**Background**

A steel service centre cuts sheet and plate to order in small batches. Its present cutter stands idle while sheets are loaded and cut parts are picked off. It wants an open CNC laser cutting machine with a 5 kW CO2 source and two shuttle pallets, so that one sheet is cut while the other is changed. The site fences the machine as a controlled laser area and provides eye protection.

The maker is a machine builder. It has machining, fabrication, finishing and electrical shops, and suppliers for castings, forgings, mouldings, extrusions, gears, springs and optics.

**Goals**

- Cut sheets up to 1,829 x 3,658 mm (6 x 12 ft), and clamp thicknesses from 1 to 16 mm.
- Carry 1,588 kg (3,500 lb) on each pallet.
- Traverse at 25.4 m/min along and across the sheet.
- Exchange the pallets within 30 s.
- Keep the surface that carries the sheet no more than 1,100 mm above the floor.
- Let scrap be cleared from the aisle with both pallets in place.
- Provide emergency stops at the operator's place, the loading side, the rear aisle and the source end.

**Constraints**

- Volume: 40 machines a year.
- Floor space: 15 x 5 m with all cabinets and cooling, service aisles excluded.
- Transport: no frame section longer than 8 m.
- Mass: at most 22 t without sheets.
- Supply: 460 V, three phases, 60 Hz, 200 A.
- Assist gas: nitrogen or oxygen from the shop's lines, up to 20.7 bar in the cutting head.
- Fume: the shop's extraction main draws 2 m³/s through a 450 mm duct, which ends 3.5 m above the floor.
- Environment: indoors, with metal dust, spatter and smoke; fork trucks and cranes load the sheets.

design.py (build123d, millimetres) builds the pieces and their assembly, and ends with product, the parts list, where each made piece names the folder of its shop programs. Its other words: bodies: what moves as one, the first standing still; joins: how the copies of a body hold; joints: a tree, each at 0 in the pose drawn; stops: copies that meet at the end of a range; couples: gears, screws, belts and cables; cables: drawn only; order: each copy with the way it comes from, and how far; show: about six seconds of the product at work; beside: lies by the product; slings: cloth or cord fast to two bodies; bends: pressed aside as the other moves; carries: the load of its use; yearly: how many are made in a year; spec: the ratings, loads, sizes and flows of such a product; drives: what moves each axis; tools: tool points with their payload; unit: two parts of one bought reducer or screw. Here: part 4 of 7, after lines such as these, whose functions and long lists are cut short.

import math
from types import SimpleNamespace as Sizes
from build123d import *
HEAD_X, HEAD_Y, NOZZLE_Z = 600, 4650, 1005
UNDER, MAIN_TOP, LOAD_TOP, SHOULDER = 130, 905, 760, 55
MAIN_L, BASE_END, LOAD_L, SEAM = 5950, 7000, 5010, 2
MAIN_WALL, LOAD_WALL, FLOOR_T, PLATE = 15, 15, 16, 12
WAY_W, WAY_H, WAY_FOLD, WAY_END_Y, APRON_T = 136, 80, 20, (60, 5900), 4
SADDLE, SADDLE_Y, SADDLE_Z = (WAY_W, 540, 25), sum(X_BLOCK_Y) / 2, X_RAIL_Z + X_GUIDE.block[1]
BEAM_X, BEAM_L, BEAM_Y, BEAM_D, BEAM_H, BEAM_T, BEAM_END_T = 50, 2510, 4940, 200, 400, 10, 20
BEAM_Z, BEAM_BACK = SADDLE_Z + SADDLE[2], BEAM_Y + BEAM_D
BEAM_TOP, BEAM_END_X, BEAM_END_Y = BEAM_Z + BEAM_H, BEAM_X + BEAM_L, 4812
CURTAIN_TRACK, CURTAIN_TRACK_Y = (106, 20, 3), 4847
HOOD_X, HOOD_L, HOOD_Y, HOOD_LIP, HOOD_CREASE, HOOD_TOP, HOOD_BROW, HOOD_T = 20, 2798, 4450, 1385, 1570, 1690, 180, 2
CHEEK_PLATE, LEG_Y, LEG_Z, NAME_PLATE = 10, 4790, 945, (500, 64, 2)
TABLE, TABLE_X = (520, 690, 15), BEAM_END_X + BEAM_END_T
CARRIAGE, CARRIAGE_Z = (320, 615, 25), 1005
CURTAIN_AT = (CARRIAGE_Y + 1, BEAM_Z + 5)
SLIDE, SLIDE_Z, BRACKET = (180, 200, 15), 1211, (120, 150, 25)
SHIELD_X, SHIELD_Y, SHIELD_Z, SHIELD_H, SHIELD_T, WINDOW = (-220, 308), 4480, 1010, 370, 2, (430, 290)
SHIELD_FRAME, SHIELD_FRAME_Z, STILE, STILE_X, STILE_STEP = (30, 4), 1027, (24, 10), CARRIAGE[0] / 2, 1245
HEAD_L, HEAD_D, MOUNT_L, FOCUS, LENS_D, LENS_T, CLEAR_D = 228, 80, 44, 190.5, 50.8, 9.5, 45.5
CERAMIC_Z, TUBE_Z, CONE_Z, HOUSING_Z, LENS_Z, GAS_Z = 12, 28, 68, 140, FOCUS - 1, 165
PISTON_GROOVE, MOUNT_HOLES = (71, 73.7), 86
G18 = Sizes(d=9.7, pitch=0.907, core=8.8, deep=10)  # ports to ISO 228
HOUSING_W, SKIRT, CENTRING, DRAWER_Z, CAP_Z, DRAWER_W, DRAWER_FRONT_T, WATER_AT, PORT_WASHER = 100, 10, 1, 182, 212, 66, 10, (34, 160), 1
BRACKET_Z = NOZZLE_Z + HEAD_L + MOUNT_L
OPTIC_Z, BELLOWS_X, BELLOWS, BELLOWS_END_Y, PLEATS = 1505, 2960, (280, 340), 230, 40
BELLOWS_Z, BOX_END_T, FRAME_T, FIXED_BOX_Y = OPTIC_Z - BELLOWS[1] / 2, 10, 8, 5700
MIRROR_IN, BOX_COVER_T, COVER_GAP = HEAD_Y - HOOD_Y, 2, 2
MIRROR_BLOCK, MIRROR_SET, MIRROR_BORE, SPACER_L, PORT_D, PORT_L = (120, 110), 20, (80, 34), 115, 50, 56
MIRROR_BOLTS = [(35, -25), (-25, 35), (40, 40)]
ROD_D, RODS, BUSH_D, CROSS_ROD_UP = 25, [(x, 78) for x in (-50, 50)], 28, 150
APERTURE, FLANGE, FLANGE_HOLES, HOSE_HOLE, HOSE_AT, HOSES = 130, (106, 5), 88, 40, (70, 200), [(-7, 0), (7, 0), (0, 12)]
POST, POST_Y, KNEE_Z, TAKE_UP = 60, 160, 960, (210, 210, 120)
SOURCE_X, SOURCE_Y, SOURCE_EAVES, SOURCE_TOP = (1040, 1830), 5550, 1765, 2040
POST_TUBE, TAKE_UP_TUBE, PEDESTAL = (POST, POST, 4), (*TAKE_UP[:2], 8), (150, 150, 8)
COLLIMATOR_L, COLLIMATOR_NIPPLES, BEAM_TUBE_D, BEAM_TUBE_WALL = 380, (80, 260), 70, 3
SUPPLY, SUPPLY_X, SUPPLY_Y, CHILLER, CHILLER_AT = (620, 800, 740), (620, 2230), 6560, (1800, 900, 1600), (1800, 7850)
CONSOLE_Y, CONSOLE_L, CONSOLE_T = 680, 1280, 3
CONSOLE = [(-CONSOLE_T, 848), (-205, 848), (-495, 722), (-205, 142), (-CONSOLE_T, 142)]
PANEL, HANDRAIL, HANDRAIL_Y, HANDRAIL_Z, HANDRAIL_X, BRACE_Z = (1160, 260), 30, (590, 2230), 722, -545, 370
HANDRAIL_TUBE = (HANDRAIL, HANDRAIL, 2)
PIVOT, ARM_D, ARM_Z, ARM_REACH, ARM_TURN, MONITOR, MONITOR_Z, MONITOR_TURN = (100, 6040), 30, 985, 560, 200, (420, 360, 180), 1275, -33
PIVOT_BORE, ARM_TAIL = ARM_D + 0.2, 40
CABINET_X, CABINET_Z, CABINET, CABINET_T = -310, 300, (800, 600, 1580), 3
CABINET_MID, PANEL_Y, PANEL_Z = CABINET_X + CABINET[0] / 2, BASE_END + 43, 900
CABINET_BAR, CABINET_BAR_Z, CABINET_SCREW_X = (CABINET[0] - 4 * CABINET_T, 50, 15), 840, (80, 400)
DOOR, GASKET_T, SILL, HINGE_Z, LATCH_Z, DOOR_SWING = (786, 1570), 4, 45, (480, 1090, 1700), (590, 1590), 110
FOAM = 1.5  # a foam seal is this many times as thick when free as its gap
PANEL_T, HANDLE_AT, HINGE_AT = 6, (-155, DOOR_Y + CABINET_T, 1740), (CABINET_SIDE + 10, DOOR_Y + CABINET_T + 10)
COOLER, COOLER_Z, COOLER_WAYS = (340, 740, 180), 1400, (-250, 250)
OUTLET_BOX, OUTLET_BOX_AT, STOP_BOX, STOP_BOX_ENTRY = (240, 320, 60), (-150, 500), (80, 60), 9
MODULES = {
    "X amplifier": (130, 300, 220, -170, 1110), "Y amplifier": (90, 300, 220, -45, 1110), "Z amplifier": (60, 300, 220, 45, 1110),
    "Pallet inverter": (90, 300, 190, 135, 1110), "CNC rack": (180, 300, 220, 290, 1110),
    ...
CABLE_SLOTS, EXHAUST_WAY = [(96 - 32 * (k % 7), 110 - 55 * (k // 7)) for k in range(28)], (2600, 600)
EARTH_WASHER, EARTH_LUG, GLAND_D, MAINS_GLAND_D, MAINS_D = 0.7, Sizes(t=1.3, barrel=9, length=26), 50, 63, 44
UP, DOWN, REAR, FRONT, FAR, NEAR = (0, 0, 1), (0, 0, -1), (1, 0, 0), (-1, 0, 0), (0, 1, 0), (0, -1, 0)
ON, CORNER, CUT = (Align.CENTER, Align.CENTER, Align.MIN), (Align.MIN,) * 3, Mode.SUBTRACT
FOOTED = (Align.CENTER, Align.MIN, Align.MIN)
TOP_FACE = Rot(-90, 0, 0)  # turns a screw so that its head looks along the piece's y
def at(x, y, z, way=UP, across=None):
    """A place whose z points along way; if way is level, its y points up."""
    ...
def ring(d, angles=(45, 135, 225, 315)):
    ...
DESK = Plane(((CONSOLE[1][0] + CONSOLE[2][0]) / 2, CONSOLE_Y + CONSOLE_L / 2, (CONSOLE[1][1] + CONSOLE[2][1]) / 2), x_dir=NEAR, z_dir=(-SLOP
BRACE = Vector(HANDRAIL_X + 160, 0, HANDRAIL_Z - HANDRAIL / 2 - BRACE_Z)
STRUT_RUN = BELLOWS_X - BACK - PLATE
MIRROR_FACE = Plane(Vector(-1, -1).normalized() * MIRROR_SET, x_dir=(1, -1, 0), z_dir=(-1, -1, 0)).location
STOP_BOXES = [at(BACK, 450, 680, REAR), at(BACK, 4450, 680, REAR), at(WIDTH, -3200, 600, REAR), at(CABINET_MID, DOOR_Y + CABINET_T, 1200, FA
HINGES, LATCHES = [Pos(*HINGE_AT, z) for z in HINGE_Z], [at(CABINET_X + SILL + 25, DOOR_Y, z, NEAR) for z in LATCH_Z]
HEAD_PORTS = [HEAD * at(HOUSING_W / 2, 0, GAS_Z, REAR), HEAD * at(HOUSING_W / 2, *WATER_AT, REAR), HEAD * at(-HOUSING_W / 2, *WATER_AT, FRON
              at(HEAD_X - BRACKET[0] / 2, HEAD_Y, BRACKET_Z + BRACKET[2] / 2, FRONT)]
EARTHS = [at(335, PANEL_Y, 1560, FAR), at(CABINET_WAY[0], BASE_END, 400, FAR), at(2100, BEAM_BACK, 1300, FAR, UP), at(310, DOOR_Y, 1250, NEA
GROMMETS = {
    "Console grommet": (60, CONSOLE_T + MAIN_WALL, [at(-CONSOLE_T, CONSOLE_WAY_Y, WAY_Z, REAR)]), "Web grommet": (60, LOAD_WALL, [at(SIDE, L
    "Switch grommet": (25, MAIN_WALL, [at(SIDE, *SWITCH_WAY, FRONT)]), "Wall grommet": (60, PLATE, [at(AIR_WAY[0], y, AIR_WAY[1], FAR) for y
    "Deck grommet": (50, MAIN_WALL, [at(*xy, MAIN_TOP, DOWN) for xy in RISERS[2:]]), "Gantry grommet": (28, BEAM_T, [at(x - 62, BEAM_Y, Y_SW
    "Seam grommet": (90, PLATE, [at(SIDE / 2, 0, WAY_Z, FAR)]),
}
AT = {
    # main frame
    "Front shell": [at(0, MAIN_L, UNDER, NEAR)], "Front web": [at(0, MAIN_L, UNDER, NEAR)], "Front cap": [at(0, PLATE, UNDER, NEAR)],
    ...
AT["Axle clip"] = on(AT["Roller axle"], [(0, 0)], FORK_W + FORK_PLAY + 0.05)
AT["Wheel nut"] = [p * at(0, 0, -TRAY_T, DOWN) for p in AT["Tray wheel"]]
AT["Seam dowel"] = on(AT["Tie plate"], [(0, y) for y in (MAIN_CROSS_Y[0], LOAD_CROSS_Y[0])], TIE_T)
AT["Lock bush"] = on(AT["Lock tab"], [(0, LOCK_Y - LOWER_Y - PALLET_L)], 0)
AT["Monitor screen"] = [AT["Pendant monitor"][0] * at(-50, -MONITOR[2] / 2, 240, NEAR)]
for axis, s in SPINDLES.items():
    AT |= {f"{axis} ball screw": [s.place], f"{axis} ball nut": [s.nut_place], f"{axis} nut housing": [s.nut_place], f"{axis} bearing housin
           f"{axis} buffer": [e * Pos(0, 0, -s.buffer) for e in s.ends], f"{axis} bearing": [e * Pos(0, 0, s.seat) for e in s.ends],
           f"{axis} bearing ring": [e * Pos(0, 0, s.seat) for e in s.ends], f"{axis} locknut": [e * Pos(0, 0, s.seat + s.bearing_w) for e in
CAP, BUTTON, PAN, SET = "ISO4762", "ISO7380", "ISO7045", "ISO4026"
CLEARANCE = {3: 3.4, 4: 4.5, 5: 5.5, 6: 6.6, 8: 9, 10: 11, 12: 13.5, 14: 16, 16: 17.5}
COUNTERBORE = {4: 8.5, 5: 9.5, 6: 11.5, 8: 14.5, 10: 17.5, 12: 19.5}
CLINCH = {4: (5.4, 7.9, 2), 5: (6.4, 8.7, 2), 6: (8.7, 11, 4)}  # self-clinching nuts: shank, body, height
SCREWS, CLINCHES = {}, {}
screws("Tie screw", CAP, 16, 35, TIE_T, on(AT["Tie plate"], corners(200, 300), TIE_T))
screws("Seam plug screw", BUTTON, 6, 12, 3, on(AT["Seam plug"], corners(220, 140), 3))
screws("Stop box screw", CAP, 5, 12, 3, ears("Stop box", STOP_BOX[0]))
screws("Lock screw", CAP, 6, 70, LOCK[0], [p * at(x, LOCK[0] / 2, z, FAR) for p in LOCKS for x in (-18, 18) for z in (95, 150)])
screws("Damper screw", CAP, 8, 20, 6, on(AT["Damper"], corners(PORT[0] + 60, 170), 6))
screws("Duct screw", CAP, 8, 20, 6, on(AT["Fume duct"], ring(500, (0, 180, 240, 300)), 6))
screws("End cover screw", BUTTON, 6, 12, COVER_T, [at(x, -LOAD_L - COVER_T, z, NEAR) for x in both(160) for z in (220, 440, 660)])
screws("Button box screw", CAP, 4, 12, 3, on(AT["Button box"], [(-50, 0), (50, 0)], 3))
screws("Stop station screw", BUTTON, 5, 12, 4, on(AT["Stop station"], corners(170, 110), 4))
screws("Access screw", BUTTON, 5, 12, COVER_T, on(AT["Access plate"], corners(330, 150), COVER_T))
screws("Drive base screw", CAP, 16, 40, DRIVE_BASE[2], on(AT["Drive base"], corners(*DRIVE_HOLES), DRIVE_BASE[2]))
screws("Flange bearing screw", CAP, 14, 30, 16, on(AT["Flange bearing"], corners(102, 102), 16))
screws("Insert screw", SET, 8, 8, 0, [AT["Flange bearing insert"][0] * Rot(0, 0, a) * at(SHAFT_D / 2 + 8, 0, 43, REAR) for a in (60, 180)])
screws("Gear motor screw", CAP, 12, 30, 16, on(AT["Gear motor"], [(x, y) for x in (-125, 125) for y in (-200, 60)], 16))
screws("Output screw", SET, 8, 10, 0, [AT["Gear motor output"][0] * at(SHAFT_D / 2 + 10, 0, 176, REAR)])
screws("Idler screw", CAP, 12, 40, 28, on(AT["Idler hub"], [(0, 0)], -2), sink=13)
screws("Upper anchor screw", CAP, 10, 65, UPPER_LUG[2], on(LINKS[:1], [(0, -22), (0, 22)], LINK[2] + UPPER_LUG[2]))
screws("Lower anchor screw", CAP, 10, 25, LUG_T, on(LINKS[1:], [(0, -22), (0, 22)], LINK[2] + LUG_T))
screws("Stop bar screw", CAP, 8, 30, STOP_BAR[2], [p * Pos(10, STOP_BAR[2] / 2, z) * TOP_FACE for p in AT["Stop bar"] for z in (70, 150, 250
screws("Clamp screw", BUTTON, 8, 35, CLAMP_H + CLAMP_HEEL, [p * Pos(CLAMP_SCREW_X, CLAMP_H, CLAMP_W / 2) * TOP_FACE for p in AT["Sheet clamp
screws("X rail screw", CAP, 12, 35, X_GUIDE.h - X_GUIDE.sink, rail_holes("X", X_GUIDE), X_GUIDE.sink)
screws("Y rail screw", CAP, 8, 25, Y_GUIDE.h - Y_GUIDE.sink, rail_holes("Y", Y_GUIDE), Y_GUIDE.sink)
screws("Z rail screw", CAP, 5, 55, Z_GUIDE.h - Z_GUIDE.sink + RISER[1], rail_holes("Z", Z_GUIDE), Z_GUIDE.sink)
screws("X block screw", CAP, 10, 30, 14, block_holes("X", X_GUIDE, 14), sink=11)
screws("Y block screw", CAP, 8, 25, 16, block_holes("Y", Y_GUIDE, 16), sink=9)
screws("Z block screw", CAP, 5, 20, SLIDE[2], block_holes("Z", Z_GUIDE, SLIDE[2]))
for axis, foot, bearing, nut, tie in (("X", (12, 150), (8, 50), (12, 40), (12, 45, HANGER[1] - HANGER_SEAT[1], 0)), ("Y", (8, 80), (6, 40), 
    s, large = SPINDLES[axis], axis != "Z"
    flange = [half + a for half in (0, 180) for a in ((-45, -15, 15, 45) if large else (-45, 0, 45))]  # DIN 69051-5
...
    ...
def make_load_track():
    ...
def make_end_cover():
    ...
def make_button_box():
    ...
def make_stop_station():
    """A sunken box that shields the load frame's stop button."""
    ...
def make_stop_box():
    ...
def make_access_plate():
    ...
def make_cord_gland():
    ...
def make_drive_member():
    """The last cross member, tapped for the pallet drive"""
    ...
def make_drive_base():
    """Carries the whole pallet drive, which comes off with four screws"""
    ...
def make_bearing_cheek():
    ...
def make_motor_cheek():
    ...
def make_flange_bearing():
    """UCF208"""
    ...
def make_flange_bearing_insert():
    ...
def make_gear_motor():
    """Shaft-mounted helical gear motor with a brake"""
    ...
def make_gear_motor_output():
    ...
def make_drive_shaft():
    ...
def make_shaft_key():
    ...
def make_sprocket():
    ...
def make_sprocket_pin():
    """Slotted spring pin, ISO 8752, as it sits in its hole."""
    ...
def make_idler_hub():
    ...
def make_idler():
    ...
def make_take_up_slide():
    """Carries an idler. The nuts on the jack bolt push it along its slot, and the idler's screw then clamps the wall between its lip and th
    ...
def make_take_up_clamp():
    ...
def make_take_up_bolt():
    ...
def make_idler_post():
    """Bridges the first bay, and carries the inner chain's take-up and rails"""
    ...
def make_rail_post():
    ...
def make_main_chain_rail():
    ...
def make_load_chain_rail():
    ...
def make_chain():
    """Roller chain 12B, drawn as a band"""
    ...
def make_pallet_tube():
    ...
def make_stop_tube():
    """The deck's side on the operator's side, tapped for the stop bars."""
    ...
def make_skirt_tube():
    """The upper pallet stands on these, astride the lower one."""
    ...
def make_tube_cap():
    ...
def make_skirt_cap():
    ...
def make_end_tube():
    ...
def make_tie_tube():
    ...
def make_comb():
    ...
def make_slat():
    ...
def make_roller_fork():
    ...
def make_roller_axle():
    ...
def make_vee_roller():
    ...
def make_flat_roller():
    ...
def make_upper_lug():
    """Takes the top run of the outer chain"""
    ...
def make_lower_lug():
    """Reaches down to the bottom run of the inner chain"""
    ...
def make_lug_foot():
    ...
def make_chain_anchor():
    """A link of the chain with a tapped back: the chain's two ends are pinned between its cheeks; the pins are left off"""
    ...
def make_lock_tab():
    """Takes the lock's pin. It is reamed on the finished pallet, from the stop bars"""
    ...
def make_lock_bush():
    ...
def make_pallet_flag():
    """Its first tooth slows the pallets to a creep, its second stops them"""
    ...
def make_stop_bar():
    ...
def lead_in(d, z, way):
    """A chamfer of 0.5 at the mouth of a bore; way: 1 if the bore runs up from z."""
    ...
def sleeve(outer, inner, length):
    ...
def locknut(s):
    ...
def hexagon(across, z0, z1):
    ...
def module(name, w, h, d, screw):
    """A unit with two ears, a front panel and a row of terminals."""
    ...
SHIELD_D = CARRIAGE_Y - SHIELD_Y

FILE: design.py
def make_shield_frame():
    """One at the shield's top and one at its foot keep it square"""
    (w, t), x0, x1, y0, y1 = SHIELD_FRAME, SHIELD_X[0] + SHIELD_T, SHIELD_X[1] - SHIELD_T, SHIELD_T, SHIELD_D - SHIELD_T
    outer = [(-STILE_X, y1), (x0, y1), (x0, y0), (x1, y0), (x1, y1), (STILE_X, y1)]
    inner = [(STILE_X, y1 - w), (x1 - w, y1 - w), (x1 - w, y0 + w), (x0 + w, y0 + w), (x0 + w, y1 - w), (-STILE_X, y1 - w)]
    return bar(outline(outer + inner, [(k, 4) for k in (1, 2, 3, 4)] + [(k, 12) for k in (7, 8, 9, 10)]), t)


def make_shield_stile():
    """Welded to the shield's back edge and both frames over their whole height, and screwed to the carriage"""
    (w, t), foot = STILE, SHIELD_FRAME_Z + SHIELD_FRAME[1]
    top, step = SHIELD_Z + SHIELD_H - SHIELD_FRAME[1] - foot, STILE_STEP - foot
    with BuildPart() as p:
        extrude(outline([(-w, 0), (w, 0), (w, top), (0, top), (0, step), (-w, step)], [(4, 5)]), t)
        clear("Shield stile", "Shield screw")
    return p.part


def make_window():
    with BuildPart() as p:
        with BuildSketch():
            RectangleRounded(WINDOW[0] + 50, WINDOW[1] + 50, 8)
        extrude(amount=4)
        clear("Window", "Window screw")
    return p.part


def make_collision_mount():
    """Lets the head swing away from a blow, and signals it"""
    with BuildPart() as p:
        turned([(CLEAR_D, -14), (54, -14), (54, -4), (54.96, -4), (54.96, 0), (HEAD_D, 0), *[(96 - 12 * (k % 2), 6 + 3 * k) for k in range(7)], (100, 24), (100, MOUNT_L), (CLEAR_D, MOUNT_L)])
        tap("Collision mount", "Mount screw")
    return p.part


HOUSING_L, CAP_L, DRAWER_H, LENS_SEAT, CONE_L = CAP_Z - HOUSING_Z, HEAD_L - CAP_Z, CAP_Z - DRAWER_Z - 0.05, LENS_Z - DRAWER_Z, HOUSING_Z - CONE_Z
SEAL_D, SEAL_DEEP, LENS_BORE = 50, 1.6, LENS_D + 0.05
DRAWER_GROOVE, DRAWER_LEAD = (50.5, 55.5), 1  # its O-ring, 52 x 2, is 1% larger than the groove, and so stays in it
CAP_BORE = [(56, CAP_L), (55, CAP_L - 0.5), (55, CAP_L - 4), (54, CAP_L - 4), (54, 0)]
DRAWER_BORE = [(54, DRAWER_H), (54, LENS_SEAT + 6), (LENS_BORE, LENS_SEAT + 6), (LENS_BORE, LENS_SEAT), (SEAL_D, LENS_SEAT), (SEAL_D, LENS_SEAT - SEAL_DEEP), (CLEAR_D, LENS_SEAT - SEAL_DEEP)]
RING_OUTSIDE = [(50.6, 0), (50.6, 3), (54, 3), (54, 12)]
CONE_OUTSIDE = [(44, 0), (56, CONE_L - SKIRT), (HEAD_D, CONE_L - SKIRT), (HEAD_D, CONE_L)]
CONE_BORE = [(35, 0), (35, 26), (33.4, 26), (32, 28), (32, 48), (36, 48), (36, CONE_L)]
TUBE_NOSE, TUBE_RELIEF, PISTON_FLOOR = [(32, 0), (32, 18)], (30, 9, 12), 28.8
TUBE_PISTON = [(35, 18), (35, 54), (31.9, 54), (31.9, 77), (30.9, 78)]
TUBE_BORE = [(22, 78), (22, 30), (16, 30), (16, 1.2), (21, 1.2), (21, 0)]
NUT_D, NUT_BORE = 38, [(32, 18), (32, 4), (24.4, 4), (24.4, 0)]
NOZZLE_OUTSIDE = [(5, 0), (18, 8), (18, CERAMIC_Z), (8.4, CERAMIC_Z), (8.4, CERAMIC_Z + 2), (10, CERAMIC_Z + 2), (10, 20)]
NOZZLE_BORE = [(5, 20), (5, 5), (1.5, 4), (1.5, 0)]


def make_lens_housing():
    """Water-cooled. The four screws in its skirt shift the cone, and so centre the nozzle on the beam; the lens drawer slides in its channel"""
    w = HOUSING_W / 2
    with BuildPart() as p:
        block(-w, w, -w, w, -SKIRT, HOUSING_L)
        block(-DRAWER_W / 2, DRAWER_W / 2, -w, w, DRAWER_Z - HOUSING_Z, HOUSING_L, CUT)
        mouth = p.edges().group_by(Axis.Y)[0].filter_by_position(Axis.X, -DRAWER_W / 2 - 1, DRAWER_W / 2 + 1).filter_by_position(Axis.Z, 0, HOUSING_L)
        chamfer(mouth, DRAWER_LEAD)  # the drawer's O-ring rides up this, and up the bore's chamfer
        peg(HEAD_D + 2 * CENTRING, -SKIRT, 0, CUT)
        peg(SEAL_D, 0, SEAL_DEEP, CUT)
        peg(CLEAR_D, 0, HOUSING_L, CUT)
        lead_in(CLEAR_D, DRAWER_Z - HOUSING_Z, -1)
        for place in HEAD_PORTS[:3]:
            gas_port("Lens housing", place, w)
        tap("Lens housing", "Cone screw", "Centring screw", "Cap screw", "Drawer screw")
    return p.part


def make_housing_cap():
    with BuildPart() as p:
        turned([(HOUSING_W, 0), (HOUSING_W, CAP_L), *CAP_BORE])  # M54 x 1
        clear("Housing cap", "Cap screw")
    return p.part


def make_lens_drawer():
    """Comes out to the front with the lens, for cleaning, and goes back to the same place"""
    inner, outer = DRAWER_GROOVE
    with BuildPart() as p:
        Box(DRAWER_W - 0.1, HOUSING_W, DRAWER_H, align=ON)
        turned([(0, DRAWER_H), *DRAWER_BORE, (CLEAR_D, 0), (0, 0)], CUT)  # M54 x 1
        turned([(inner, 0), (outer, 0), (outer, SEAL_DEEP), (inner, SEAL_DEEP)], CUT)
        tap("Lens drawer", "Front screw")
    return p.part


def make_drawer_front():
    with BuildPart() as p:
        Box(HOUSING_W, CAP_Z - DRAWER_Z, DRAWER_FRONT_T, align=ON)
        clear("Drawer front", "Front screw", "Drawer screw")
    return p.part


def make_lens():
    with BuildPart() as p:
        peg(LENS_D, 0, LENS_T)  # its faces are drawn flat
    return p.part


def make_lens_ring():
    with BuildPart() as p:
        turned([(CLEAR_D, 0), *RING_OUTSIDE, (CLEAR_D, RING_OUTSIDE[-1][1])])  # M54 x 1
        peg(2, 8, 12, CUT, ring(49.5, (0, 180)))  # for a pin spanner
    return p.part


def make_head_seal():
    with BuildPart() as p:
        Torus(24, 1)
    return p.part


def make_drawer_seal():
    with BuildPart() as p:
        Torus(27, 1)
    return p.part


def make_head_cone():
    with BuildPart() as p:
        turned(CONE_OUTSIDE + CONE_BORE[::-1])  # M35 x 1.5
        with seen_from("Head cone", AT["Cone washer"]):
            peg(4 + 2 * CENTRING + 0.2, -SKIRT, 0, CUT)  # wide, for centring
    return p.part


def make_cone_washer():
    return sleeve(9, 4.3, 0.8)


def make_focus_tube():
    """Screwed 8 in or 2 out and locked, it sets the focus against the nozzle's tip"""
    with BuildPart() as p:
        turned(TUBE_NOSE + TUBE_PISTON + TUBE_BORE)  # M32 x 1 and M35 x 1.5
        for floor, low, high in (TUBE_RELIEF, (PISTON_FLOOR, *PISTON_GROOVE)):
            turned([(floor, low), (NUT_D, low), (NUT_D, high), (floor, high)], CUT)
    return p.part


def make_focus_locknut():
    return locknut(Sizes(journal=35, ring_d=46, lock_d=52, lock_w=8))  # KM7


def make_focus_seal():
    with BuildPart() as p:
        Torus(15, 1)
    return p.part


def make_ceramic_seal():
    with BuildPart() as p:
        Torus(9.75, 0.75)
    return p.part


def make_ceramic():
    with BuildPart() as p:
        turned([(10, 0), (24, 0), (24, 10), (28, 10), (28, 16), (15.96, 16), (15.96, 20), (8, 20), (8, 10), (10, 10)])  # its spigot centres it in the focus tube
        with Locations(at(-12, 0, 3, REAR)):
            peg(2, 0, 3, CUT)  # socket of the contact that reaches the nozzle's thread
    return p.part


def make_union_nut():
    with BuildPart() as p:
        turned([(NUT_D, 0), (NUT_D, NUT_BORE[0][1]), *NUT_BORE])  # M32 x 1
    return p.part


def make_nozzle():
    with BuildPart() as p:
        turned(NOZZLE_OUTSIDE + NOZZLE_BORE)  # M10 x 1
    return p.part


def make_port_washer():
    return sleeve(14, 10, PORT_WASHER)  # DIN 7603


def make_elbow():
    with BuildPart() as p:
        peg(G18.d, -8, 0)
        peg(14, 0, 26)
        with Locations(Pos(0, 0, 19) * TOP_FACE):
            peg(12, 0, 22)
            peg(5, 0, 22, CUT)
        peg(5, -8, 21, CUT)
    return p.part


# ---------------------------------------------------------------- beam path


def make_mirror_block():
    """The beam comes and goes through the faces +x and +y; the mirror closes the slanted one"""
    a, h = MIRROR_BLOCK[0] / 2, MIRROR_BLOCK[1] / 2
    cut = a - MIRROR_SET * math.sqrt(2)
    with BuildPart() as p:
        extrude(outline([(a, a), (-a, a), (-a, cut), (cut, -a), (a, -a)]), h, both=True)
        with Locations(at(a, 0, 0, REAR), at(0, a, 0, FAR)):
            peg(PORT_D, -PORT_L, 0, CUT)
        with Locations(MIRROR_FACE):
            peg(MIRROR_BORE[0], -MIRROR_BORE[1], 0, CUT)
        tap("Mirror block", "Mirror screw", "Table mirror bolt")
        tap("Mirror block", "Flange screw", copy=2)
    return p.part


def make_mirror():
    """Copper, 76 across, on a cooled mount with two micrometer screws."""
    with BuildPart() as p:
        Box(104, 104, 15, align=ON)
        peg(76, -MIRROR_SET, 0)
        peg(14, 15, 38, points=[(-28, 0), (0, 28)])
        peg(10, 15, 28, points=[(26, -8), (8, -26)])
        clear("Mirror", "Mirror screw")
    return p.part


def make_mirror_spacer():
    with BuildPart() as p:
        block(-40, 50, -40, 50, 0, SPACER_L)
        peg(13, 0, SPACER_L, CUT, MIRROR_BOLTS)
    return p.part


def box_end(t=BOX_COVER_T):
    w, h = BELLOWS[0] / 2 - t, BELLOWS[1] / 2
    extrude(outline([(-w, -h), (w, -h), (w, h - t), (-w, h - t)], [(2, 3), (3, 3)]), BOX_END_T)


def make_mirror_box_end():
    with BuildPart() as p:
        box_end()
        peg(100, 0, BOX_END_T, CUT)
        peg(BUSH_D, 0, BOX_END_T, CUT, RODS)
        clear("Mirror box end", "Bellows screw")
        tap("Mirror box end", "Mirror box screw")
    return p.part


def make_rod_plate():
    """The fixed mirror box's end, which holds the bellows rods."""
    with BuildPart() as p:
        box_end()
        peg(100, 0, BOX_END_T, CUT)
        clear("Rod plate", "Bellows screw", "Rod screw")
        tap("Rod plate", "Mirror box screw")
    return p.part


def make_mirror_box_back():
    with BuildPart() as p:
        box_end()
        tap("Mirror box back", "Mirror box screw")
    return p.part


def make_mirror_box_cover():
    w, h = BELLOWS[0] / 2, BELLOWS[1] / 2
    with BuildPart() as p:
        extrude(folded([(w, h), (-w, h), (-w, COVER_GAP - h)], BOX_COVER_T, BOX_COVER_T), TABLE[1])
        clear("Mirror box cover", "Mirror box screw")
    return p.part


def make_mirror_box_side():
    """The cover's inner wall, with the beam's port; welded in, as the brake can't fold so deep a channel"""
    w, h = BELLOWS[0] / 2, BELLOWS[1] / 2
    with BuildPart() as p:
        block(w - BOX_COVER_T, w, COVER_GAP - h, h - BOX_COVER_T, 0, TABLE[1])
        with Locations(at(w, 0, MIRROR_IN, REAR)):
            peg(BEAM_TUBE_D - 4, -BOX_COVER_T, 0, CUT)
    return p.part


def make_box_seal():
    """Between a mirror box's wall and its table"""
    with BuildPart() as p:
        Box(2 * BOX_COVER_T, TABLE[1] - 2 * BOX_END_T, FOAM * COVER_GAP, align=FOOTED)
    return p.part


def make_port_seal():
    return sleeve(100, BEAM_TUBE_D - 2 * BEAM_TUBE_WALL, FOAM * COVER_GAP)


def make_pedestal():
    return bar(tube_section(*PEDESTAL), BELLOWS_Z - TABLE[2] - MAIN_TOP)


def make_bellows_end_plate():
    with BuildPart() as p:
        box_end(0)
        peg(30, 0, BOX_END_T, CUT)  # purge air outlet
        clear("Bellows end plate", "Bellows screw", "Rod screw")
    return p.part


def make_take_up_box():
    with BuildPart() as p:
        extrude(tube_section(*TAKE_UP_TUBE), TAKE_UP[2])
        port("Take-up box", at(BELLOWS_X + 65, POST_Y, OPTIC_Z - TAKE_UP[1] / 2, DOWN), 20, TAKE_UP_TUBE[2])  # lets the purge air out
        tap("Take-up box", "Take-up lid screw")
    return p.part


def make_take_up_lid():
    with BuildPart() as p:
        with BuildSketch():
            RectangleRounded(TAKE_UP[0] + 8, TAKE_UP[1] + 8, 20)
        extrude(amount=5)
        clear("Take-up lid", "Take-up lid screw")
    return p.part


POST_L, STRUT_L, POST_MITRE = OPTIC_Z - TAKE_UP[1] / 2 - KNEE_Z, STRUT_RUN * math.sqrt(2), 22.5


def make_post():
    with BuildPart() as p:
        extrude(tube_section(*POST_TUBE).moved(Pos(0, 0, -POST)), POST_L + POST)
        split(bisect_by=Plane.XY.rotated((0, POST_MITRE, 0)))
    return p.part


def make_post_strut():
    with BuildPart() as p:
        extrude(tube_section(*POST_TUBE).moved(Pos(0, 0, -POST)), STRUT_L + 2 * POST)
        split(bisect_by=Plane.XY.rotated((0, POST_MITRE, 0)))
        split(bisect_by=Plane((0, 0, STRUT_L), z_dir=(-1, 0, 1)), keep=Keep.BOTTOM)
    return p.part

def make_post_flange():
    with BuildPart() as p:
        block(-85, 85, -95, 85, 0, PLATE)
        clear("Post flange", "Post screw")
    return p.part


ROD_L = FIXED_BOX_Y - BELLOWS_END_Y


def make_bellows_rod():
    """The beam bellows' stiffeners hang and slide on two of these, inside the folds"""
    with BuildPart() as p:
        peg(ROD_D, 0, ROD_L)
        tap("Bellows rod", "Rod screw")
    return p.part


def make_rod_bush():
    with BuildPart() as p:
        turned([(ROD_D + 0.5, -2), (35, -2), (35, 0), (BUSH_D - 0.1, 0), (BUSH_D - 0.1, BOX_END_T), (ROD_D + 0.5, BOX_END_T)])
    return p.part


def make_cross_rod():
    """Keeps the Y beam bellows from sagging into the beam"""
    with BuildPart() as p:
        peg(ROD_D, 0, HOOD_L - CHEEK_PLATE)
        tap("Cross rod", "Cross rod screw")
    return p.part


def make_laser_source():
    w, length, eaves, top = SOURCE_X[1] - SOURCE_X[0], BASE_END - SOURCE_Y, SOURCE_EAVES - MAIN_TOP, SOURCE_TOP - MAIN_TOP
    with BuildPart() as p:
        with BuildSketch(Plane.XZ):
            add(outline([(0, 40), (w, 40), (w, eaves), (w - 15, top), (130, top), (0, eaves)], [(3, 25), (4, 25)]))
        extrude(amount=-length)
        with BuildSketch(Plane.XZ):
            Polygon((75, eaves), (87, eaves), (217, top), (205, top), align=None)  # seam of the hood's side panel
            with Locations((w / 2, eaves)):
                Rectangle(w, 8)
        extrude(amount=-5, mode=CUT)
        for y in (120, length - 120):
            block(-65, w + 65, y - 60, y + 60, 0, 20)
            block(20, w - 20, y - 50, y + 50, 20, 40)
        with seen_from("Laser source", AT["Collimator"]):
            peg(60, -30, 0, CUT)
        clear("Laser source", "Source screw")
        tap("Laser source", "Collimator screw")
    return p.part


def make_source_supply():
    w, d, h = SUPPLY
    with BuildPart() as p:
        Box(w, d, h, align=ON)
        Box(w - 60, d + 56, 6, align=ON)
        with Locations(*[(0, d / 2, 420 + 40 * k) for k in range(7)]):
            Box(w - 160, 16, 18, mode=CUT)
        clear("Source supply", "Supply screw")
    return p.part


def make_chiller():
    w, d, h = CHILLER
    with BuildPart() as p:
        block(-w / 2, w / 2, -d / 2, d / 2, 100, h)
        for x in (-w / 2 + 100, w / 2 - 100):
            block(x - 50, x + 50, -d / 2, d / 2, 0, 100)
        peg(640, h, h + 50, points=[(-420, 0), (420, 0)])
        peg(600, h + 10, h + 50, CUT, [(-420, 0), (420, 0)])
        with Locations(*[(0, d / 2, 700 + 70 * k) for k in range(12)]):
            Box(w - 240, 30, 40, mode=CUT)
    return p.part


def make_collimator():
    with BuildPart() as p:
        turned([(60, 0), (196, 0), (196, 12), (140, 12), (140, COLLIMATOR_L - 60), (100, COLLIMATOR_L - 60), (100, COLLIMATOR_L),
                (BEAM_TUBE_D + 0.3, COLLIMATOR_L), (BEAM_TUBE_D + 0.3, COLLIMATOR_L - 40), (60, COLLIMATOR_L - 40)])
        with Locations(*[at(0, -60, z, NEAR) for z in COLLIMATOR_NIPPLES]):
            peg(10, 0, 25)  # cooling water
        clear("Collimator", "Collimator screw")
        tap("Collimator", "Beam tube screw")
    return p.part


BEAM_TUBE_L = BELLOWS_X - BELLOWS[0] / 2 - COVER_GAP - SOURCE_X[1] - COLLIMATOR_L + 40


def make_beam_tube():
    return sleeve(BEAM_TUBE_D, BEAM_TUBE_D - 2 * BEAM_TUBE_WALL, BEAM_TUBE_L)


# ---------------------------------------------------------------- bellows

CLOTH, FLANK = 1.5, 58  # a pleat of the beam bellows keeps its flank, and deepens as it closes
CURTAIN_PLEATS, CURTAIN_FLANK = 48, 22  # a closed pleat passes between the shield and the curtain track
Y_PLEATS, Y_HANGER_STEP = 96, 16  # short pleats, which stay clear of the beam when closed


def folds(length, count, frame):
    """(z, 1 at a crest or 0 at a root) between the two end frames."""
    return [(frame + (length - 2 * frame) * k / (2 * count), k % 2) for k in range(2 * count + 1)]


def pleated(section, stations, mode=Mode.ADD):
    loft([Pos(0, 0, z) * section(crest) for z, crest in stations], ruled=True, mode=mode)


def hoop(w, low, high, t):
    """An upturned U."""
    return outline([(-w, low), (t - w, low), (t - w, high - t), (w - t, high - t), (w - t, low), (w, low), (w, high), (-w, high)])


def way_bellows(length):
    """It has 140 pleats, which close to 430 and open to 4750; 48 are drawn"""
    root, crest = hoop(WAY_W / 2 - WAY_FOLD, 0, WAY_H - WAY_FOLD, CLOTH), hoop(WAY_W / 2, 0, WAY_H, CLOTH)
    with BuildPart() as p:
        pleated(lambda up: crest if up else root, folds(length, 48, 3))
        for z in (0, length - 3):
            block(-WAY_W / 2, WAY_W / 2, 0, WAY_H, z, z + 3)
            block(-37, 37, 0, WAY_H - WAY_FOLD - 2, z, z + 3, CUT)
    return p.part


def make_front_way_bellows():
    return way_bellows(SADDLE_Y - SADDLE[1] / 2 - APRON_T - WAY_END_Y[0])


def make_rear_way_bellows():
    return way_bellows(WAY_END_Y[1] - SADDLE_Y - SADDLE[1] / 2 - APRON_T)


def bellows_plate(z, t, inset=0):
    """A plate across a beam bellows, with the beam's aperture and an eye for each rod."""
    w, h = BELLOWS[0] / 2 - inset, BELLOWS[1] / 2 - inset
    block(-w, w, -h, h, z, z + t)
    peg(APERTURE, z, z + t, CUT)
    peg(ROD_D + 1, z, z + t, CUT, RODS)


def make_bellows_frame():
    """Bonded to each end of a beam bellows."""
    with BuildPart() as p:
        bellows_plate(0, FRAME_T)
        tap("Bellows frame", "Bellows screw", wall=FRAME_T)
    return p.part


def beam_bellows(length):
    deep = math.sqrt(FLANK ** 2 - (length / PLEATS / 2) ** 2)

    def section(inset):
        w, h = BELLOWS[0] / 2 - inset, BELLOWS[1] / 2 - inset
        return outline([(-w, -h), (w, -h), (w, h), (-w, h)])

    with BuildPart() as p:
        for wall, mode in ((0, Mode.ADD), (CLOTH, CUT)):
            root, crest = section(deep + wall), section(wall)
            pleated(lambda up: crest if up else root, folds(length, PLEATS, 3), mode)
        for z in (0, length - 3):
            bellows_plate(z, 3)
        for z, _ in folds(length, PLEATS, 3)[5::10]:
            bellows_plate(z - 0.5, 1, 1)  # every crest has a stiffener; each fifth is drawn
    return p.part


def make_x_beam_bellows():
    return beam_bellows(HOOD_Y - BELLOWS_END_Y - 2 * FRAME_T)


def make_source_beam_bellows():
    return beam_bellows(FIXED_BOX_Y - BEAM_BACK - 2 * FRAME_T)


def curtain(length):
    """Upright pleats before the Y rails and screw; every sixth hooks over the lips of both curtain tracks."""
    deep, high, lip = 23, 420, CURTAIN_TRACK_Y + CURTAIN_TRACK[2] - CURTAIN_AT[0]
    fold = math.sqrt(CURTAIN_FLANK ** 2 - (length / CURTAIN_PLEATS / 2) ** 2)
    line = [(x, deep - CLOTH - fold * crest) for x, crest in folds(length, CURTAIN_PLEATS, 3)]
    with BuildPart() as p:
        extrude(outline(line + [(x, y + CLOTH) for x, y in line[::-1]]), high, dir=UP)
        for x in (0, length - 3):
            block(x, x + 3, 0, deep, 0, high)
        with Locations(*[(x, 0, track.position.Z + CURTAIN_TRACK[1] - CURTAIN_AT[1]) for x, _ in line[6::12] for track in AT["Curtain track"]]):
            block(-2, 2, deep - 4, lip + 3, 0, 2)
            block(-2, 2, lip + 1, lip + 3, -10, 0)
    return p.part


def make_short_curtain_bellows():
    return curtain(HEAD_X - CARRIAGE[0] / 2 - BEAM_X)


def make_long_curtain_bellows():
    return curtain(BEAM_END_X - HEAD_X - CARRIAGE[0] / 2)


def round_bellows(inner, outer, length, count, hangers=()):
    line = [(inner + (outer - inner - 2 * CLOTH) * crest, z) for z, crest in folds(length, count, 3)]
    with BuildPart() as p:
        turned([(inner, 0), (outer, 0), (outer, 3), *[(d + 2 * CLOTH, z) for d, z in line], (outer, length - 3), (outer, length), (inner, length), *line[::-1]])
        for k in hangers:
            z = line[2 * k + 1][1]
            block(-20, 20, outer / 2 - 6, CROSS_ROD_UP + 22, z - 1, z + 1)
            peg(ROD_D + 2, z - 1, z + 1, CUT, [(0, CROSS_ROD_UP)])
    return p.part


def make_bellows_flange():
    """Bonded to each end of a round beam bellows, which so comes off only with a key"""
    with BuildPart() as p:
        with BuildSketch():
            RectangleRounded(FLANGE[0], FLANGE[0], 6)
            Circle(PORT_D / 2 + 1, mode=CUT)
        extrude(amount=FLANGE[1])
        peg(COUNTERBORE[5], 0, FLANGE[1], CUT, ring(MOUNT_HOLES))  # clears the screws of the head's mount
        clear("Bellows flange", "Flange screw")
    return p.part


def make_y_beam_bellows():
    return round_bellows(64, 100, HOOD_X + HOOD_L - CHEEK_PLATE - HEAD_X - MIRROR_BLOCK[0] / 2 - 2 * FLANGE[1], Y_PLEATS, range(Y_HANGER_STEP // 2, Y_PLEATS, Y_HANGER_STEP))


def make_z_beam_bellows():
    return round_bellows(52, 74, OPTIC_Z - MIRROR_BLOCK[0] / 2 - BRACKET_Z - BRACKET[2] - 2 * FLANGE[1], 24)


# ---------------------------------------------------------------- console, pendant and cabinet


def make_console_back():
    with BuildPart() as p:
        Box(CONSOLE_L + 76, CONSOLE[0][1] - CONSOLE[-1][1], CONSOLE_T, align=FOOTED)
        grommet_holes("Console back", "Console grommet")
        clear("Console back", "Console screw")
    return p.part


def make_console_shell():
    with BuildPart() as p:
        extrude(folded(CONSOLE, CONSOLE_T, CONSOLE_T), CONSOLE_L)
        window("Console shell", DESK, PANEL[0] - 70, PANEL[1] - 44, CONSOLE_T)
        clinch("Console shell", "Panel nut")
    return p.part


def make_console_side():
    return bar(outline(CONSOLE, [(k, 2 * CONSOLE_T) for k in (1, 2, 3)]), CONSOLE_T)


def make_operator_panel():
    w, h = PANEL
    with BuildPart() as p:
        Box(w, h, 14, align=ON)
        block(24 - w / 2, w / 2 - 24, 22 - h / 2, h / 2 - 22, 6, 14, CUT)
        block(40 - w / 2, w / 2 - 40, 26 - h / 2, h / 2 - 26, -70, 0)
        for x, columns in ((-280, 7), (370, 8)):
            with Locations((x, -28, 6)):
                with GridLocations(32, 32, columns, 4):
                    Box(24, 24, 4, align=ON)
        peg(22, 6, 18, points=[(x, 76) for x in range(-490, -130, 58)])
        with seen_from("Operator panel", AT["Stop button"][:1]):
            peg(22, -76, 0, CUT)
        with seen_from("Operator panel", AT["Panel screw"]):
            peg(12, 0, 8, CUT)
        clear("Operator panel", "Panel screw")
    return p.part


def make_panel_screen():
    with BuildPart() as p:
        Box(290, 190, 3, align=ON)
    return p.part


HANDRAIL_L, HANDRAIL_ARM_L = HANDRAIL_Y[1] - HANDRAIL_Y[0] + HANDRAIL, -HANDRAIL_X - HANDRAIL / 2 - 6


def make_handrail():
    return bar(tube_section(*HANDRAIL_TUBE), HANDRAIL_L)


def make_handrail_plug():
    w, _, wall = HANDRAIL_TUBE
    with BuildPart() as p:
        for inset, depth in ((0, 4), (wall - 0.2, -12)):
            with BuildSketch():
                RectangleRounded(w - 2 * inset, w - 2 * inset, 2 * wall - inset)
            extrude(amount=depth)  # its ribs are drawn as one
    return p.part


def make_handrail_arm():
    return bar(tube_section(*HANDRAIL_TUBE), HANDRAIL_ARM_L)


def make_handrail_foot():
    with BuildPart() as p:
        Box(6, 50, 510, align=ON)
        clear("Handrail foot", "Handrail screw")
    return p.part


def make_handrail_brace():
    return bar(outline([(0, -12), (0, 12), (BRACE.X + 14, BRACE.Z), (BRACE.X - 14, BRACE.Z)]), 6)


def make_arm_pivot():
    with BuildPart() as p:
        Box(80, 80, 110, align=ON)
        with Locations(at(-40, 0, ARM_Z - MAIN_TOP, REAR)):
            peg(PIVOT_BORE, 0, 80, CUT)
        clear("Arm pivot", "Pivot screw")
        with seen_from("Arm pivot", AT["Arm bolt"]):
            for d, low, high in ((CLEARANCE[10], -30, 0), (10, -63, -30), (8.5, -67, -30)):
                peg(d, low, high, CUT)  # the bolt passes through the arm
    return p.part


ARM_BEND, ARM_WALL = 90, 3


def make_pendant_arm():
    with BuildPart() as p:
        with BuildLine():
            FilletPolyline((-ARM_TAIL, 0, 0), (ARM_REACH, 0, 0), (ARM_REACH, 0, MONITOR_Z - ARM_Z), radius=ARM_BEND)
        with BuildSketch(Plane.YZ.offset(-ARM_TAIL)):
            Circle(ARM_D / 2)
            Circle(ARM_D / 2 - ARM_WALL, mode=CUT)
        sweep()
        clear("Pendant arm", "Arm bolt")
    return p.part


def make_pendant_monitor():
    """The source's own control panel."""
    w, h, d = MONITOR
    with BuildPart() as p:
        with BuildSketch(Plane.XZ):
            with Locations((0, h / 2)):
                RectangleRounded(w, h, 14)
        extrude(amount=d / 2 + 8)
        block(20 - w / 2, w / 2 - 20, 0, d / 2, 20, h - 20)
        block(20 - w / 2, w / 2 - 20, -d / 2 - 8, -d / 2, 20, h - 20, CUT)
        with Locations(at(0, -d / 2, 0, NEAR)):
            with Locations((130, 200)):
                with GridLocations(36, 44, 3, 6):
                    Box(26, 30, 4, align=ON)
            with Locations((-60, 95)):
                with GridLocations(40, 44, 6, 2):
                    Box(28, 30, 4, align=ON)
        peg(62, -50, 25)
        peg(PIVOT_BORE, -50, 0, CUT)
        with seen_from("Pendant monitor", AT["Arm screw"]):
            peg(8, -19, 1, CUT)
    return p.part


def make_monitor_screen():
    with BuildPart() as p:
        Box(200, 150, 3, align=ON)
    return p.part


def make_cabinet_shell():
    w, d, h = CABINET
    with BuildPart() as p:
        extrude(folded([(SILL, d), (0, d), (0, 0), (w, 0), (w, d), (w - SILL, d)], CABINET_T, CABINET_T), h)
        window("Cabinet shell", AT["Entry plate"][0], 250, 300, CABINET_T, 20)  # cable way
        window("Cabinet shell", EARTHS[1] * Pos(35, 0, CABINET_T), 120, 40, CABINET_T)  # bares the frame's earth point
        for y in COOLER_WAYS:
            window("Cabinet shell", AT["Cabinet cooler"][0] * Pos(0, y), 240, 160, CABINET_T)  # inside air to and from the cooler
        port("Cabinet shell", AT["Outlet box"][0], 25, CABINET_T)
        clear("Cabinet shell", "Cabinet screw", "Cabinet bar screw", "Entry screw")
        clinch("Cabinet shell", "Cooler nut", "Outlet box nut")
    return p.part


def make_cabinet_bar():
    """Welded across the inside of the back, it leads the pull of the top screws into the side walls"""
    with BuildPart() as p:
        Box(*CABINET_BAR, align=ON)
        clear("Cabinet bar", "Cabinet bar screw")
    return p.part


def make_cabinet_sill():
    """With the shell's flanges, two of these frame the doorway for the gasket"""
    with BuildPart() as p:
        Box(CABINET[0] - 2 * SILL, SILL, CABINET_T, align=FOOTED)
    return p.part


def make_cabinet_cooler():
    """Cools the closed cabinet's own air"""
    w, h, d = COOLER
    with BuildPart() as p:
        Box(w, h, d, align=ON)
        Box(w + 60, h, 3, align=ON)
        with Locations(*[(0, y, d) for y in COOLER_WAYS]):
            with GridLocations(0, 24, 1, 7):
                Box(w - 80, 12, 16, mode=CUT)
        peg(20, -15, 0, points=[(20, COOLER_WAYS[0])])  # its plug
        clear("Cabinet cooler", "Cooler screw")
    return p.part


def make_entry_plate():
    """Each cable is pushed through a membrane of its own, which is drawn as a hole"""
    with BuildPart() as p:
        Box(290, 340, 10, align=ON)
        peg(23, 0, 10, CUT, CABLE_SLOTS)
        clear("Entry plate", "Entry screw")
    return p.part


def make_outlet_box():
    """The service socket's box, with its lid."""
    w, h, d = OUTLET_BOX
    with BuildPart() as p:
        Box(w - 8, h - 8, d - 12, align=ON)
        with BuildSketch(Plane.XY.offset(d - 12)):
            RectangleRounded(w, h, 6)
        extrude(amount=12)
        Box(w - 8, h + 40, 3, align=ON)
        clear("Outlet box", "Outlet box screw")
    return p.part


def cabinet_end():
    with BuildSketch() as s:
        RectangleRounded(CABINET[0] - 2 * CABINET_T, CABINET[1] - 2 * CABINET_T, CABINET_T + 1)
    extrude(s.sketch, CABINET_T)


def make_cabinet_floor():
    with BuildPart() as p:
        cabinet_end()
        for name, d in (("Gland nut", GLAND_D), ("Mains gland nut", MAINS_GLAND_D)):
            port("Cabinet floor", AT[name][0], d + 0.5, CABINET_T)
    return p.part


def gland(d, cord):
    with BuildPart() as p:
        turned([(0, -15), (d, -15), (d, 0), (d + 8, 0), (d + 8, 36), (d - 6, 45), (0, 45)])
        hexagon(d + 10, 0, 8)
        peg(cord, -15, 45, CUT)
    return p.part


def gland_nut(d):
    with BuildPart() as p:
        hexagon(d + 10, 0, 8)
        peg(d, 0, 8, CUT)
    return p.part


def make_cabinet_gland():
    return gland(GLAND_D, 22)


def make_mains_gland():
    return gland(MAINS_GLAND_D, MAINS_D)


def make_gland_nut():
    return gland_nut(GLAND_D)


def make_mains_gland_nut():
    return gland_nut(MAINS_GLAND_D)


def make_grommet(name):
    d, t, _ = GROMMETS[name]
    with BuildPart() as p:
        turned([(d - 6, -3), (d + 10, -3), (d + 10, 0), (d, 0), (d, t), (d + 3, t), (d - 1, t + 3), (d - 6, t + 3)])
    return p.part


def make_disconnect_handle():
    """Its coupling takes the end of the disconnect's shaft, and lets go of it only at OFF"""
    with BuildPart() as p:
        Box(66, 66, 14, align=ON)
        block(-10, 10, -14, 55, 14, 45)
        turned([(0, 0), (20, 0), (20, -15), (18, -15), (12, -10), (12, -3), (0, -3)])
        tap("Disconnect handle", "Handle screw")
    return p.part


def make_main_disconnect():
    with BuildPart() as p:
        add(make_module("Main disconnect"))
        peg(10, 0, HANDLE_AT[1] - 5 - PANEL_Y, points=[(0, HANDLE_AT[2] - MODULES["Main disconnect"][4])])  # its shaft
    return p.part


def make_cabinet_roof():
    with BuildPart() as p:
        cabinet_end()
    return p.part


def make_cabinet_door():
    with BuildPart() as p:
        with BuildSketch():
            RectangleRounded(*DOOR, 6)
        extrude(amount=CABINET_T)
        for place in AT["Disconnect handle"] + STOP_BOXES[3:] + LATCHES:
            port("Cabinet door", place, 22.5, CABINET_T)
        clear("Cabinet door", "Latch screw", "Handle screw")
        clinch("Cabinet door", "Earth nut", "Stop box nut")
    return p.part


STIFFENER_L = 1280


def make_door_stiffener():
    return bar(tube_section(*HANDRAIL_TUBE), STIFFENER_L)


def make_door_gasket():
    with BuildPart() as p:
        with BuildSketch(Plane.XY.offset(GASKET_T)):
            RectangleRounded(DOOR[0] - 6, DOOR[1] - 6, 6)
            Rectangle(CABINET[0] - 2 * SILL, CABINET[2] - 2 * SILL, mode=CUT)
        extrude(amount=-FOAM * GASKET_T)
    return p.part


def make_frame_leaf():
    """The fixed half of a lift-off hinge, with its pin and the lug that stops the door"""
    with BuildPart() as p:
        turned([(0, -40), (20, -40), (20, 0), (10, 0), (10, 34), (7, 37), (0, 37)])
        block(-10, -4, -60, 0, -40, 0)
        with Locations(Rot(0, 0, -DOOR_SWING)):
            block(-26, 0, -4, 4, -12, 0)
            block(-26, -12, -4, 4, 0, 15)
    return p.part


def make_door_leaf():
    with BuildPart() as p:
        peg(20, 0, 40)
        block(-60, 0, -9.9, -4, 0, 40)
        block(-60, -17, -10, -4, 0, 40)
        peg(10.1, 0, 40, CUT)
    return p.part


def make_door_latch():
    """The housing of a quarter-turn latch, with a stop for each end of the turn"""
    with BuildPart() as p:
        block(-20, 20, -35, 35, 0, 6.5)
        peg(22, -5, 0)
        peg(4, 6.5, 10, points=[(-16, 11), (11, -16)])
        peg(12.1, -5, 6.5, CUT)
        tap("Door latch", "Latch screw", wall=6.5)
    return p.part


def make_latch_cam():
    """Turned by a key, it goes behind the shell's flange and draws the door on to its gasket"""
    behind = GASKET_T + CABINET_T
    with BuildPart() as p:
        turned([(0, -9), (16, -9), (16, -5.1), (12, -5.1), (12, 6.6), (18, 6.6), (18, behind + 3), (0, behind + 3)])
        block(-22, 0, -9, 9, behind, behind + 3)
        with BuildSketch(Plane.YZ.offset(-42)):  # its ramps squeeze the gasket
            add(outline([(-2, behind), (2, behind), (9, behind + 2.5), (9, behind + 3), (-9, behind + 3), (-9, behind + 2.5)]))
        extrude(amount=20, dir=REAR)
        block(-4, 4, -4, 4, -15, -9)
    return p.part


def make_earth_washer():
    with BuildPart() as p:
        turned([(6.4, 0), (11, 0), (11, EARTH_WASHER), (6.4, EARTH_WASHER)])  # DIN 6798
    return p.part


def make_earth_lug():
    lug = EARTH_LUG
    with BuildPart() as p:
        peg(12, 0, lug.t)
        block(0, 14, -4, 4, 0, lug.t)
        with Locations(at(11, 0, lug.barrel / 2 + 0.3, REAR)):
            peg(lug.barrel, 0, lug.length - 11)
            peg(6.2, 2, lug.length - 11, CUT)
        peg(6.4, 0, lug.t, CUT)
    return p.part


def make_mounting_panel():
    w, d = 345, PANEL_Y - BASE_END - CABINET_T
    with BuildPart() as p:
        extrude(folded([(w, -d), (w, 0), (-w, 0), (-w, -d)], PANEL_T, PANEL_T), 940)
        tap("Mounting panel", "Module screw", "Earth screw", wall=PANEL_T)
    return p.part


def make_module(name):
    return module(name, *MODULES[name][:3], "Module screw")


def make_screw(name):
    s = SCREWS[name]
    d, tip = s.d, min(0.12 * s.d, 0.6)
    head = {CAP: {4: (7, 4), 5: (8.5, 5), 6: (10, 6), 8: (13, 8), 10: (16, 10), 12: (18, 12), 14: (21, 14), 16: (24, 16)}, PAN: {3: (5.6, 2.4), 4: (8, 3.1), 5: (9.5, 3.7)},
            BUTTON: {4: (7.6, 2.2), 5: (9.5, 2.75), 6: (10.5, 3.3), 8: (14, 4.4)}, SET: {d: (d, 0)}}
    across, high = head[s.standard][d]
    top = {CAP: [(across, 0), (across, 0.9 * high), (across - 0.2 * high, high)], SET: []}.get(s.standard, [(across, 0), (across, 0.25 * high), (0.8 * across, 0.7 * high), (0.45 * across, high)])
    with BuildPart() as p:
        turned([(0, -s.length), (d - 2 * tip, -s.length), (d, tip - s.length), (d, 0), *top, (0, high)])
        with BuildSketch(Plane.XY.offset(high)):
            RegularPolygon(d * (0.4 if s.standard == CAP else 0.25), 6, major_radius=False)
        extrude(amount=-0.55 * (high or d), mode=CUT)
    return p.part


def make_clinch_nut(name):
    d = CLINCHES[name].d
    shank, body, high = CLINCH[d]
    with BuildPart() as p:
        turned([(d, -0.9), (shank, -0.9), (shank, 0), (body, 0), (body, high), (d, high)])
    return p.part


def placed(name, piece):
    return [place * piece for one in sets_of(name) for place in AT[one]]


if __name__ == "__main__":
    assembly = Compound(children=[
        *placed("Front shell", make_front_shell()),  # Front shell
        *placed("Front web", make_front_web()),  # Front web
        *placed("Front cap", make_front_cap()),  # Front cap
        *placed("Rear shell", make_rear_shell()),  # Rear shell
        *placed("Rear web", make_rear_web()),  # Rear web
        *placed("Rear cap", make_rear_cap()),  # Rear cap
        *placed("Front rib", make_front_rib()),  # Front rib

        *placed("Rear rib", make_rear_rib()),  # Rear rib
        *placed("Pocket liner", make_pocket_liner()),  # Pocket liner
        *placed("Cross member", make_cross_member()),  # Cross member
        *placed("Seam member", make_seam_member()),  # Seam member
        *placed("Floor plate", make_floor_plate()),  # Floor plate
        *placed("End wall", make_end_wall()),  # End wall
        *placed("Deck plate", make_deck_plate()),  # Deck plate
        *placed("Base wall", make_base_wall()),  # Base wall
        *placed("Base shell", make_base_shell()),  # Base shell
        *placed("Base end", make_base_end()),  # Base end
        *placed("Foot", make_foot()),  # Foot
        *placed("Levelling mount", make_levelling_mount()),  # Levelling mount
        *placed("Main track beam", make_main_track_beam()),  # Main track beam
        *placed("Main track", make_main_track()),  # Main track
        *placed("Pallet stop", make_pallet_stop()),  # Pallet stop
        *placed("Pallet buffer", make_pallet_buffer()),  # Pallet buffer
        *placed("Scrap tray", make_scrap_tray()),  # Scrap tray
        *placed("Tray end", make_tray_end()),  # Tray end
        *placed("Tray rib", make_tray_rib()),  # Tray rib
        *placed("Tray wheel", make_tray_wheel()),  # Tray wheel
        *placed("Wheel nut", make_hex_nut()),  # Wheel nut
        *placed("Tray stop", make_tray_stop()),  # Tray stop
        *placed("Ridge cap", make_ridge_cap()),  # Ridge cap
        *placed("Seam baffle", make_seam_baffle()),  # Seam baffle
        *placed("Damper", make_damper()),  # Damper
        *placed("Fume duct", make_fume_duct()),  # Fume duct
        *placed("Tie plate", make_tie_plate()),  # Tie plate
        *placed("Seam dowel", make_seam_dowel()),  # Seam dowel
        *placed("Seam plug", make_seam_plug()),  # Seam plug
        *placed("Stop box", make_stop_box()),  # Stop box
        *placed("Lock cylinder", make_lock_cylinder()),  # Lock cylinder
        *placed("Lock pin", make_lock_pin()),  # Lock pin
        *placed("Load front shell", make_load_front_shell()),  # Load front shell
        *placed("Load rear shell", make_load_rear_shell()),  # Load rear shell
        *placed("Load web", make_load_web()),  # Load web
        *placed("Load rib", make_load_rib()),  # Load rib
        *placed("Load cap", make_load_cap()),  # Load cap
        *placed("Seam cap", make_seam_cap()),  # Seam cap
        *placed("Load track beam", make_load_track_beam()),  # Load track beam
        *placed("Load track", make_load_track()),  # Load track
        *placed("End cover", make_end_cover()),  # End cover
        *placed("Button box", make_button_box()),  # Button box
        *placed("Stop station", make_stop_station()),  # Stop station
        *placed("Access plate", make_access_plate()),  # Access plate
        *placed("Cord gland", make_cord_gland()),  # Cord gland
        *placed("Drive member", make_drive_member()),  # Drive member
        *placed("Drive base", make_drive_base()),  # Drive base
        *placed("Bearing cheek", make_bearing_cheek()),  # Bearing cheek
        *placed("Motor cheek", make_motor_cheek()),  # Motor cheek
        *placed("Flange bearing", make_flange_bearing()),  # Flange bearing
        *placed("Flange bearing insert", make_flange_bearing_insert()),  # Flange bearing insert
        *placed("Gear motor", make_gear_motor()),  # Gear motor
        *placed("Gear motor output", make_gear_motor_output()),  # Gear motor output
        *placed("Drive shaft", make_drive_shaft()),  # Drive shaft
        *placed("Shaft key", make_shaft_key()),  # Shaft key
        *placed("Sprocket", make_sprocket()),  # Sprocket
        *placed("Sprocket pin", make_sprocket_pin()),  # Sprocket pin
        *placed("Idler hub", make_idler_hub()),  # Idler hub
        *placed("Idler", make_idler()),  # Idler
        *placed("Idler post", make_idler_post()),  # Idler post
        *placed("Take-up slide", make_take_up_slide()),  # Take-up slide
        *placed("Take-up clamp", make_take_up_clamp()),  # Take-up clamp
        *placed("Take-up bolt", make_take_up_bolt()),  # Take-up bolt
        *placed("Rail post", make_rail_post()),  # Rail post
        *placed("Main chain rail", make_main_chain_rail()),  # Main chain rail
        *placed("Load chain rail", make_load_chain_rail()),  # Load chain rail
        *placed("Chain", make_chain()),  # Chain
        *placed("Stop tube", make_stop_tube()),  # Stop tube
        *placed("Pallet tube", make_pallet_tube()),  # Pallet tube
        *placed("Skirt tube", make_skirt_tube()),  # Skirt tube
        *placed("Tube cap", make_tube_cap()),  # Tube cap
        *placed("Skirt cap", make_skirt_cap()),  # Skirt cap
        *placed("End tube", make_end_tube()),  # End tube
        *placed("Tie tube", make_tie_tube()),  # Tie tube
        *placed("Comb", make_comb()),  # Comb
        *placed("Slat", make_slat()),  # Slat
        *placed("Roller fork", make_roller_fork()),  # Roller fork
        *placed("Roller axle", make_roller_axle()),  # Roller axle
        *placed("Vee roller", make_vee_roller()),  # Vee roller
        *placed("Flat roller", make_flat_roller()),  # Flat roller
        *placed("Upper lug", make_upper_lug()),  # Upper lug
        *placed("Lower lug", make_lower_lug()),  # Lower lug
        *placed("Lug foot", make_lug_foot()),  # Lug foot
        *placed("Chain anchor", make_chain_anchor()),  # Chain anchor
        *placed("Lock tab", make_lock_tab()),  # Lock tab
        *placed("Lock bush", make_lock_bush()),  # Lock bush
        *placed("Pallet flag", make_pallet_flag()),  # Pallet flag
        *placed("Stop bar", make_stop_bar()),  # Stop bar
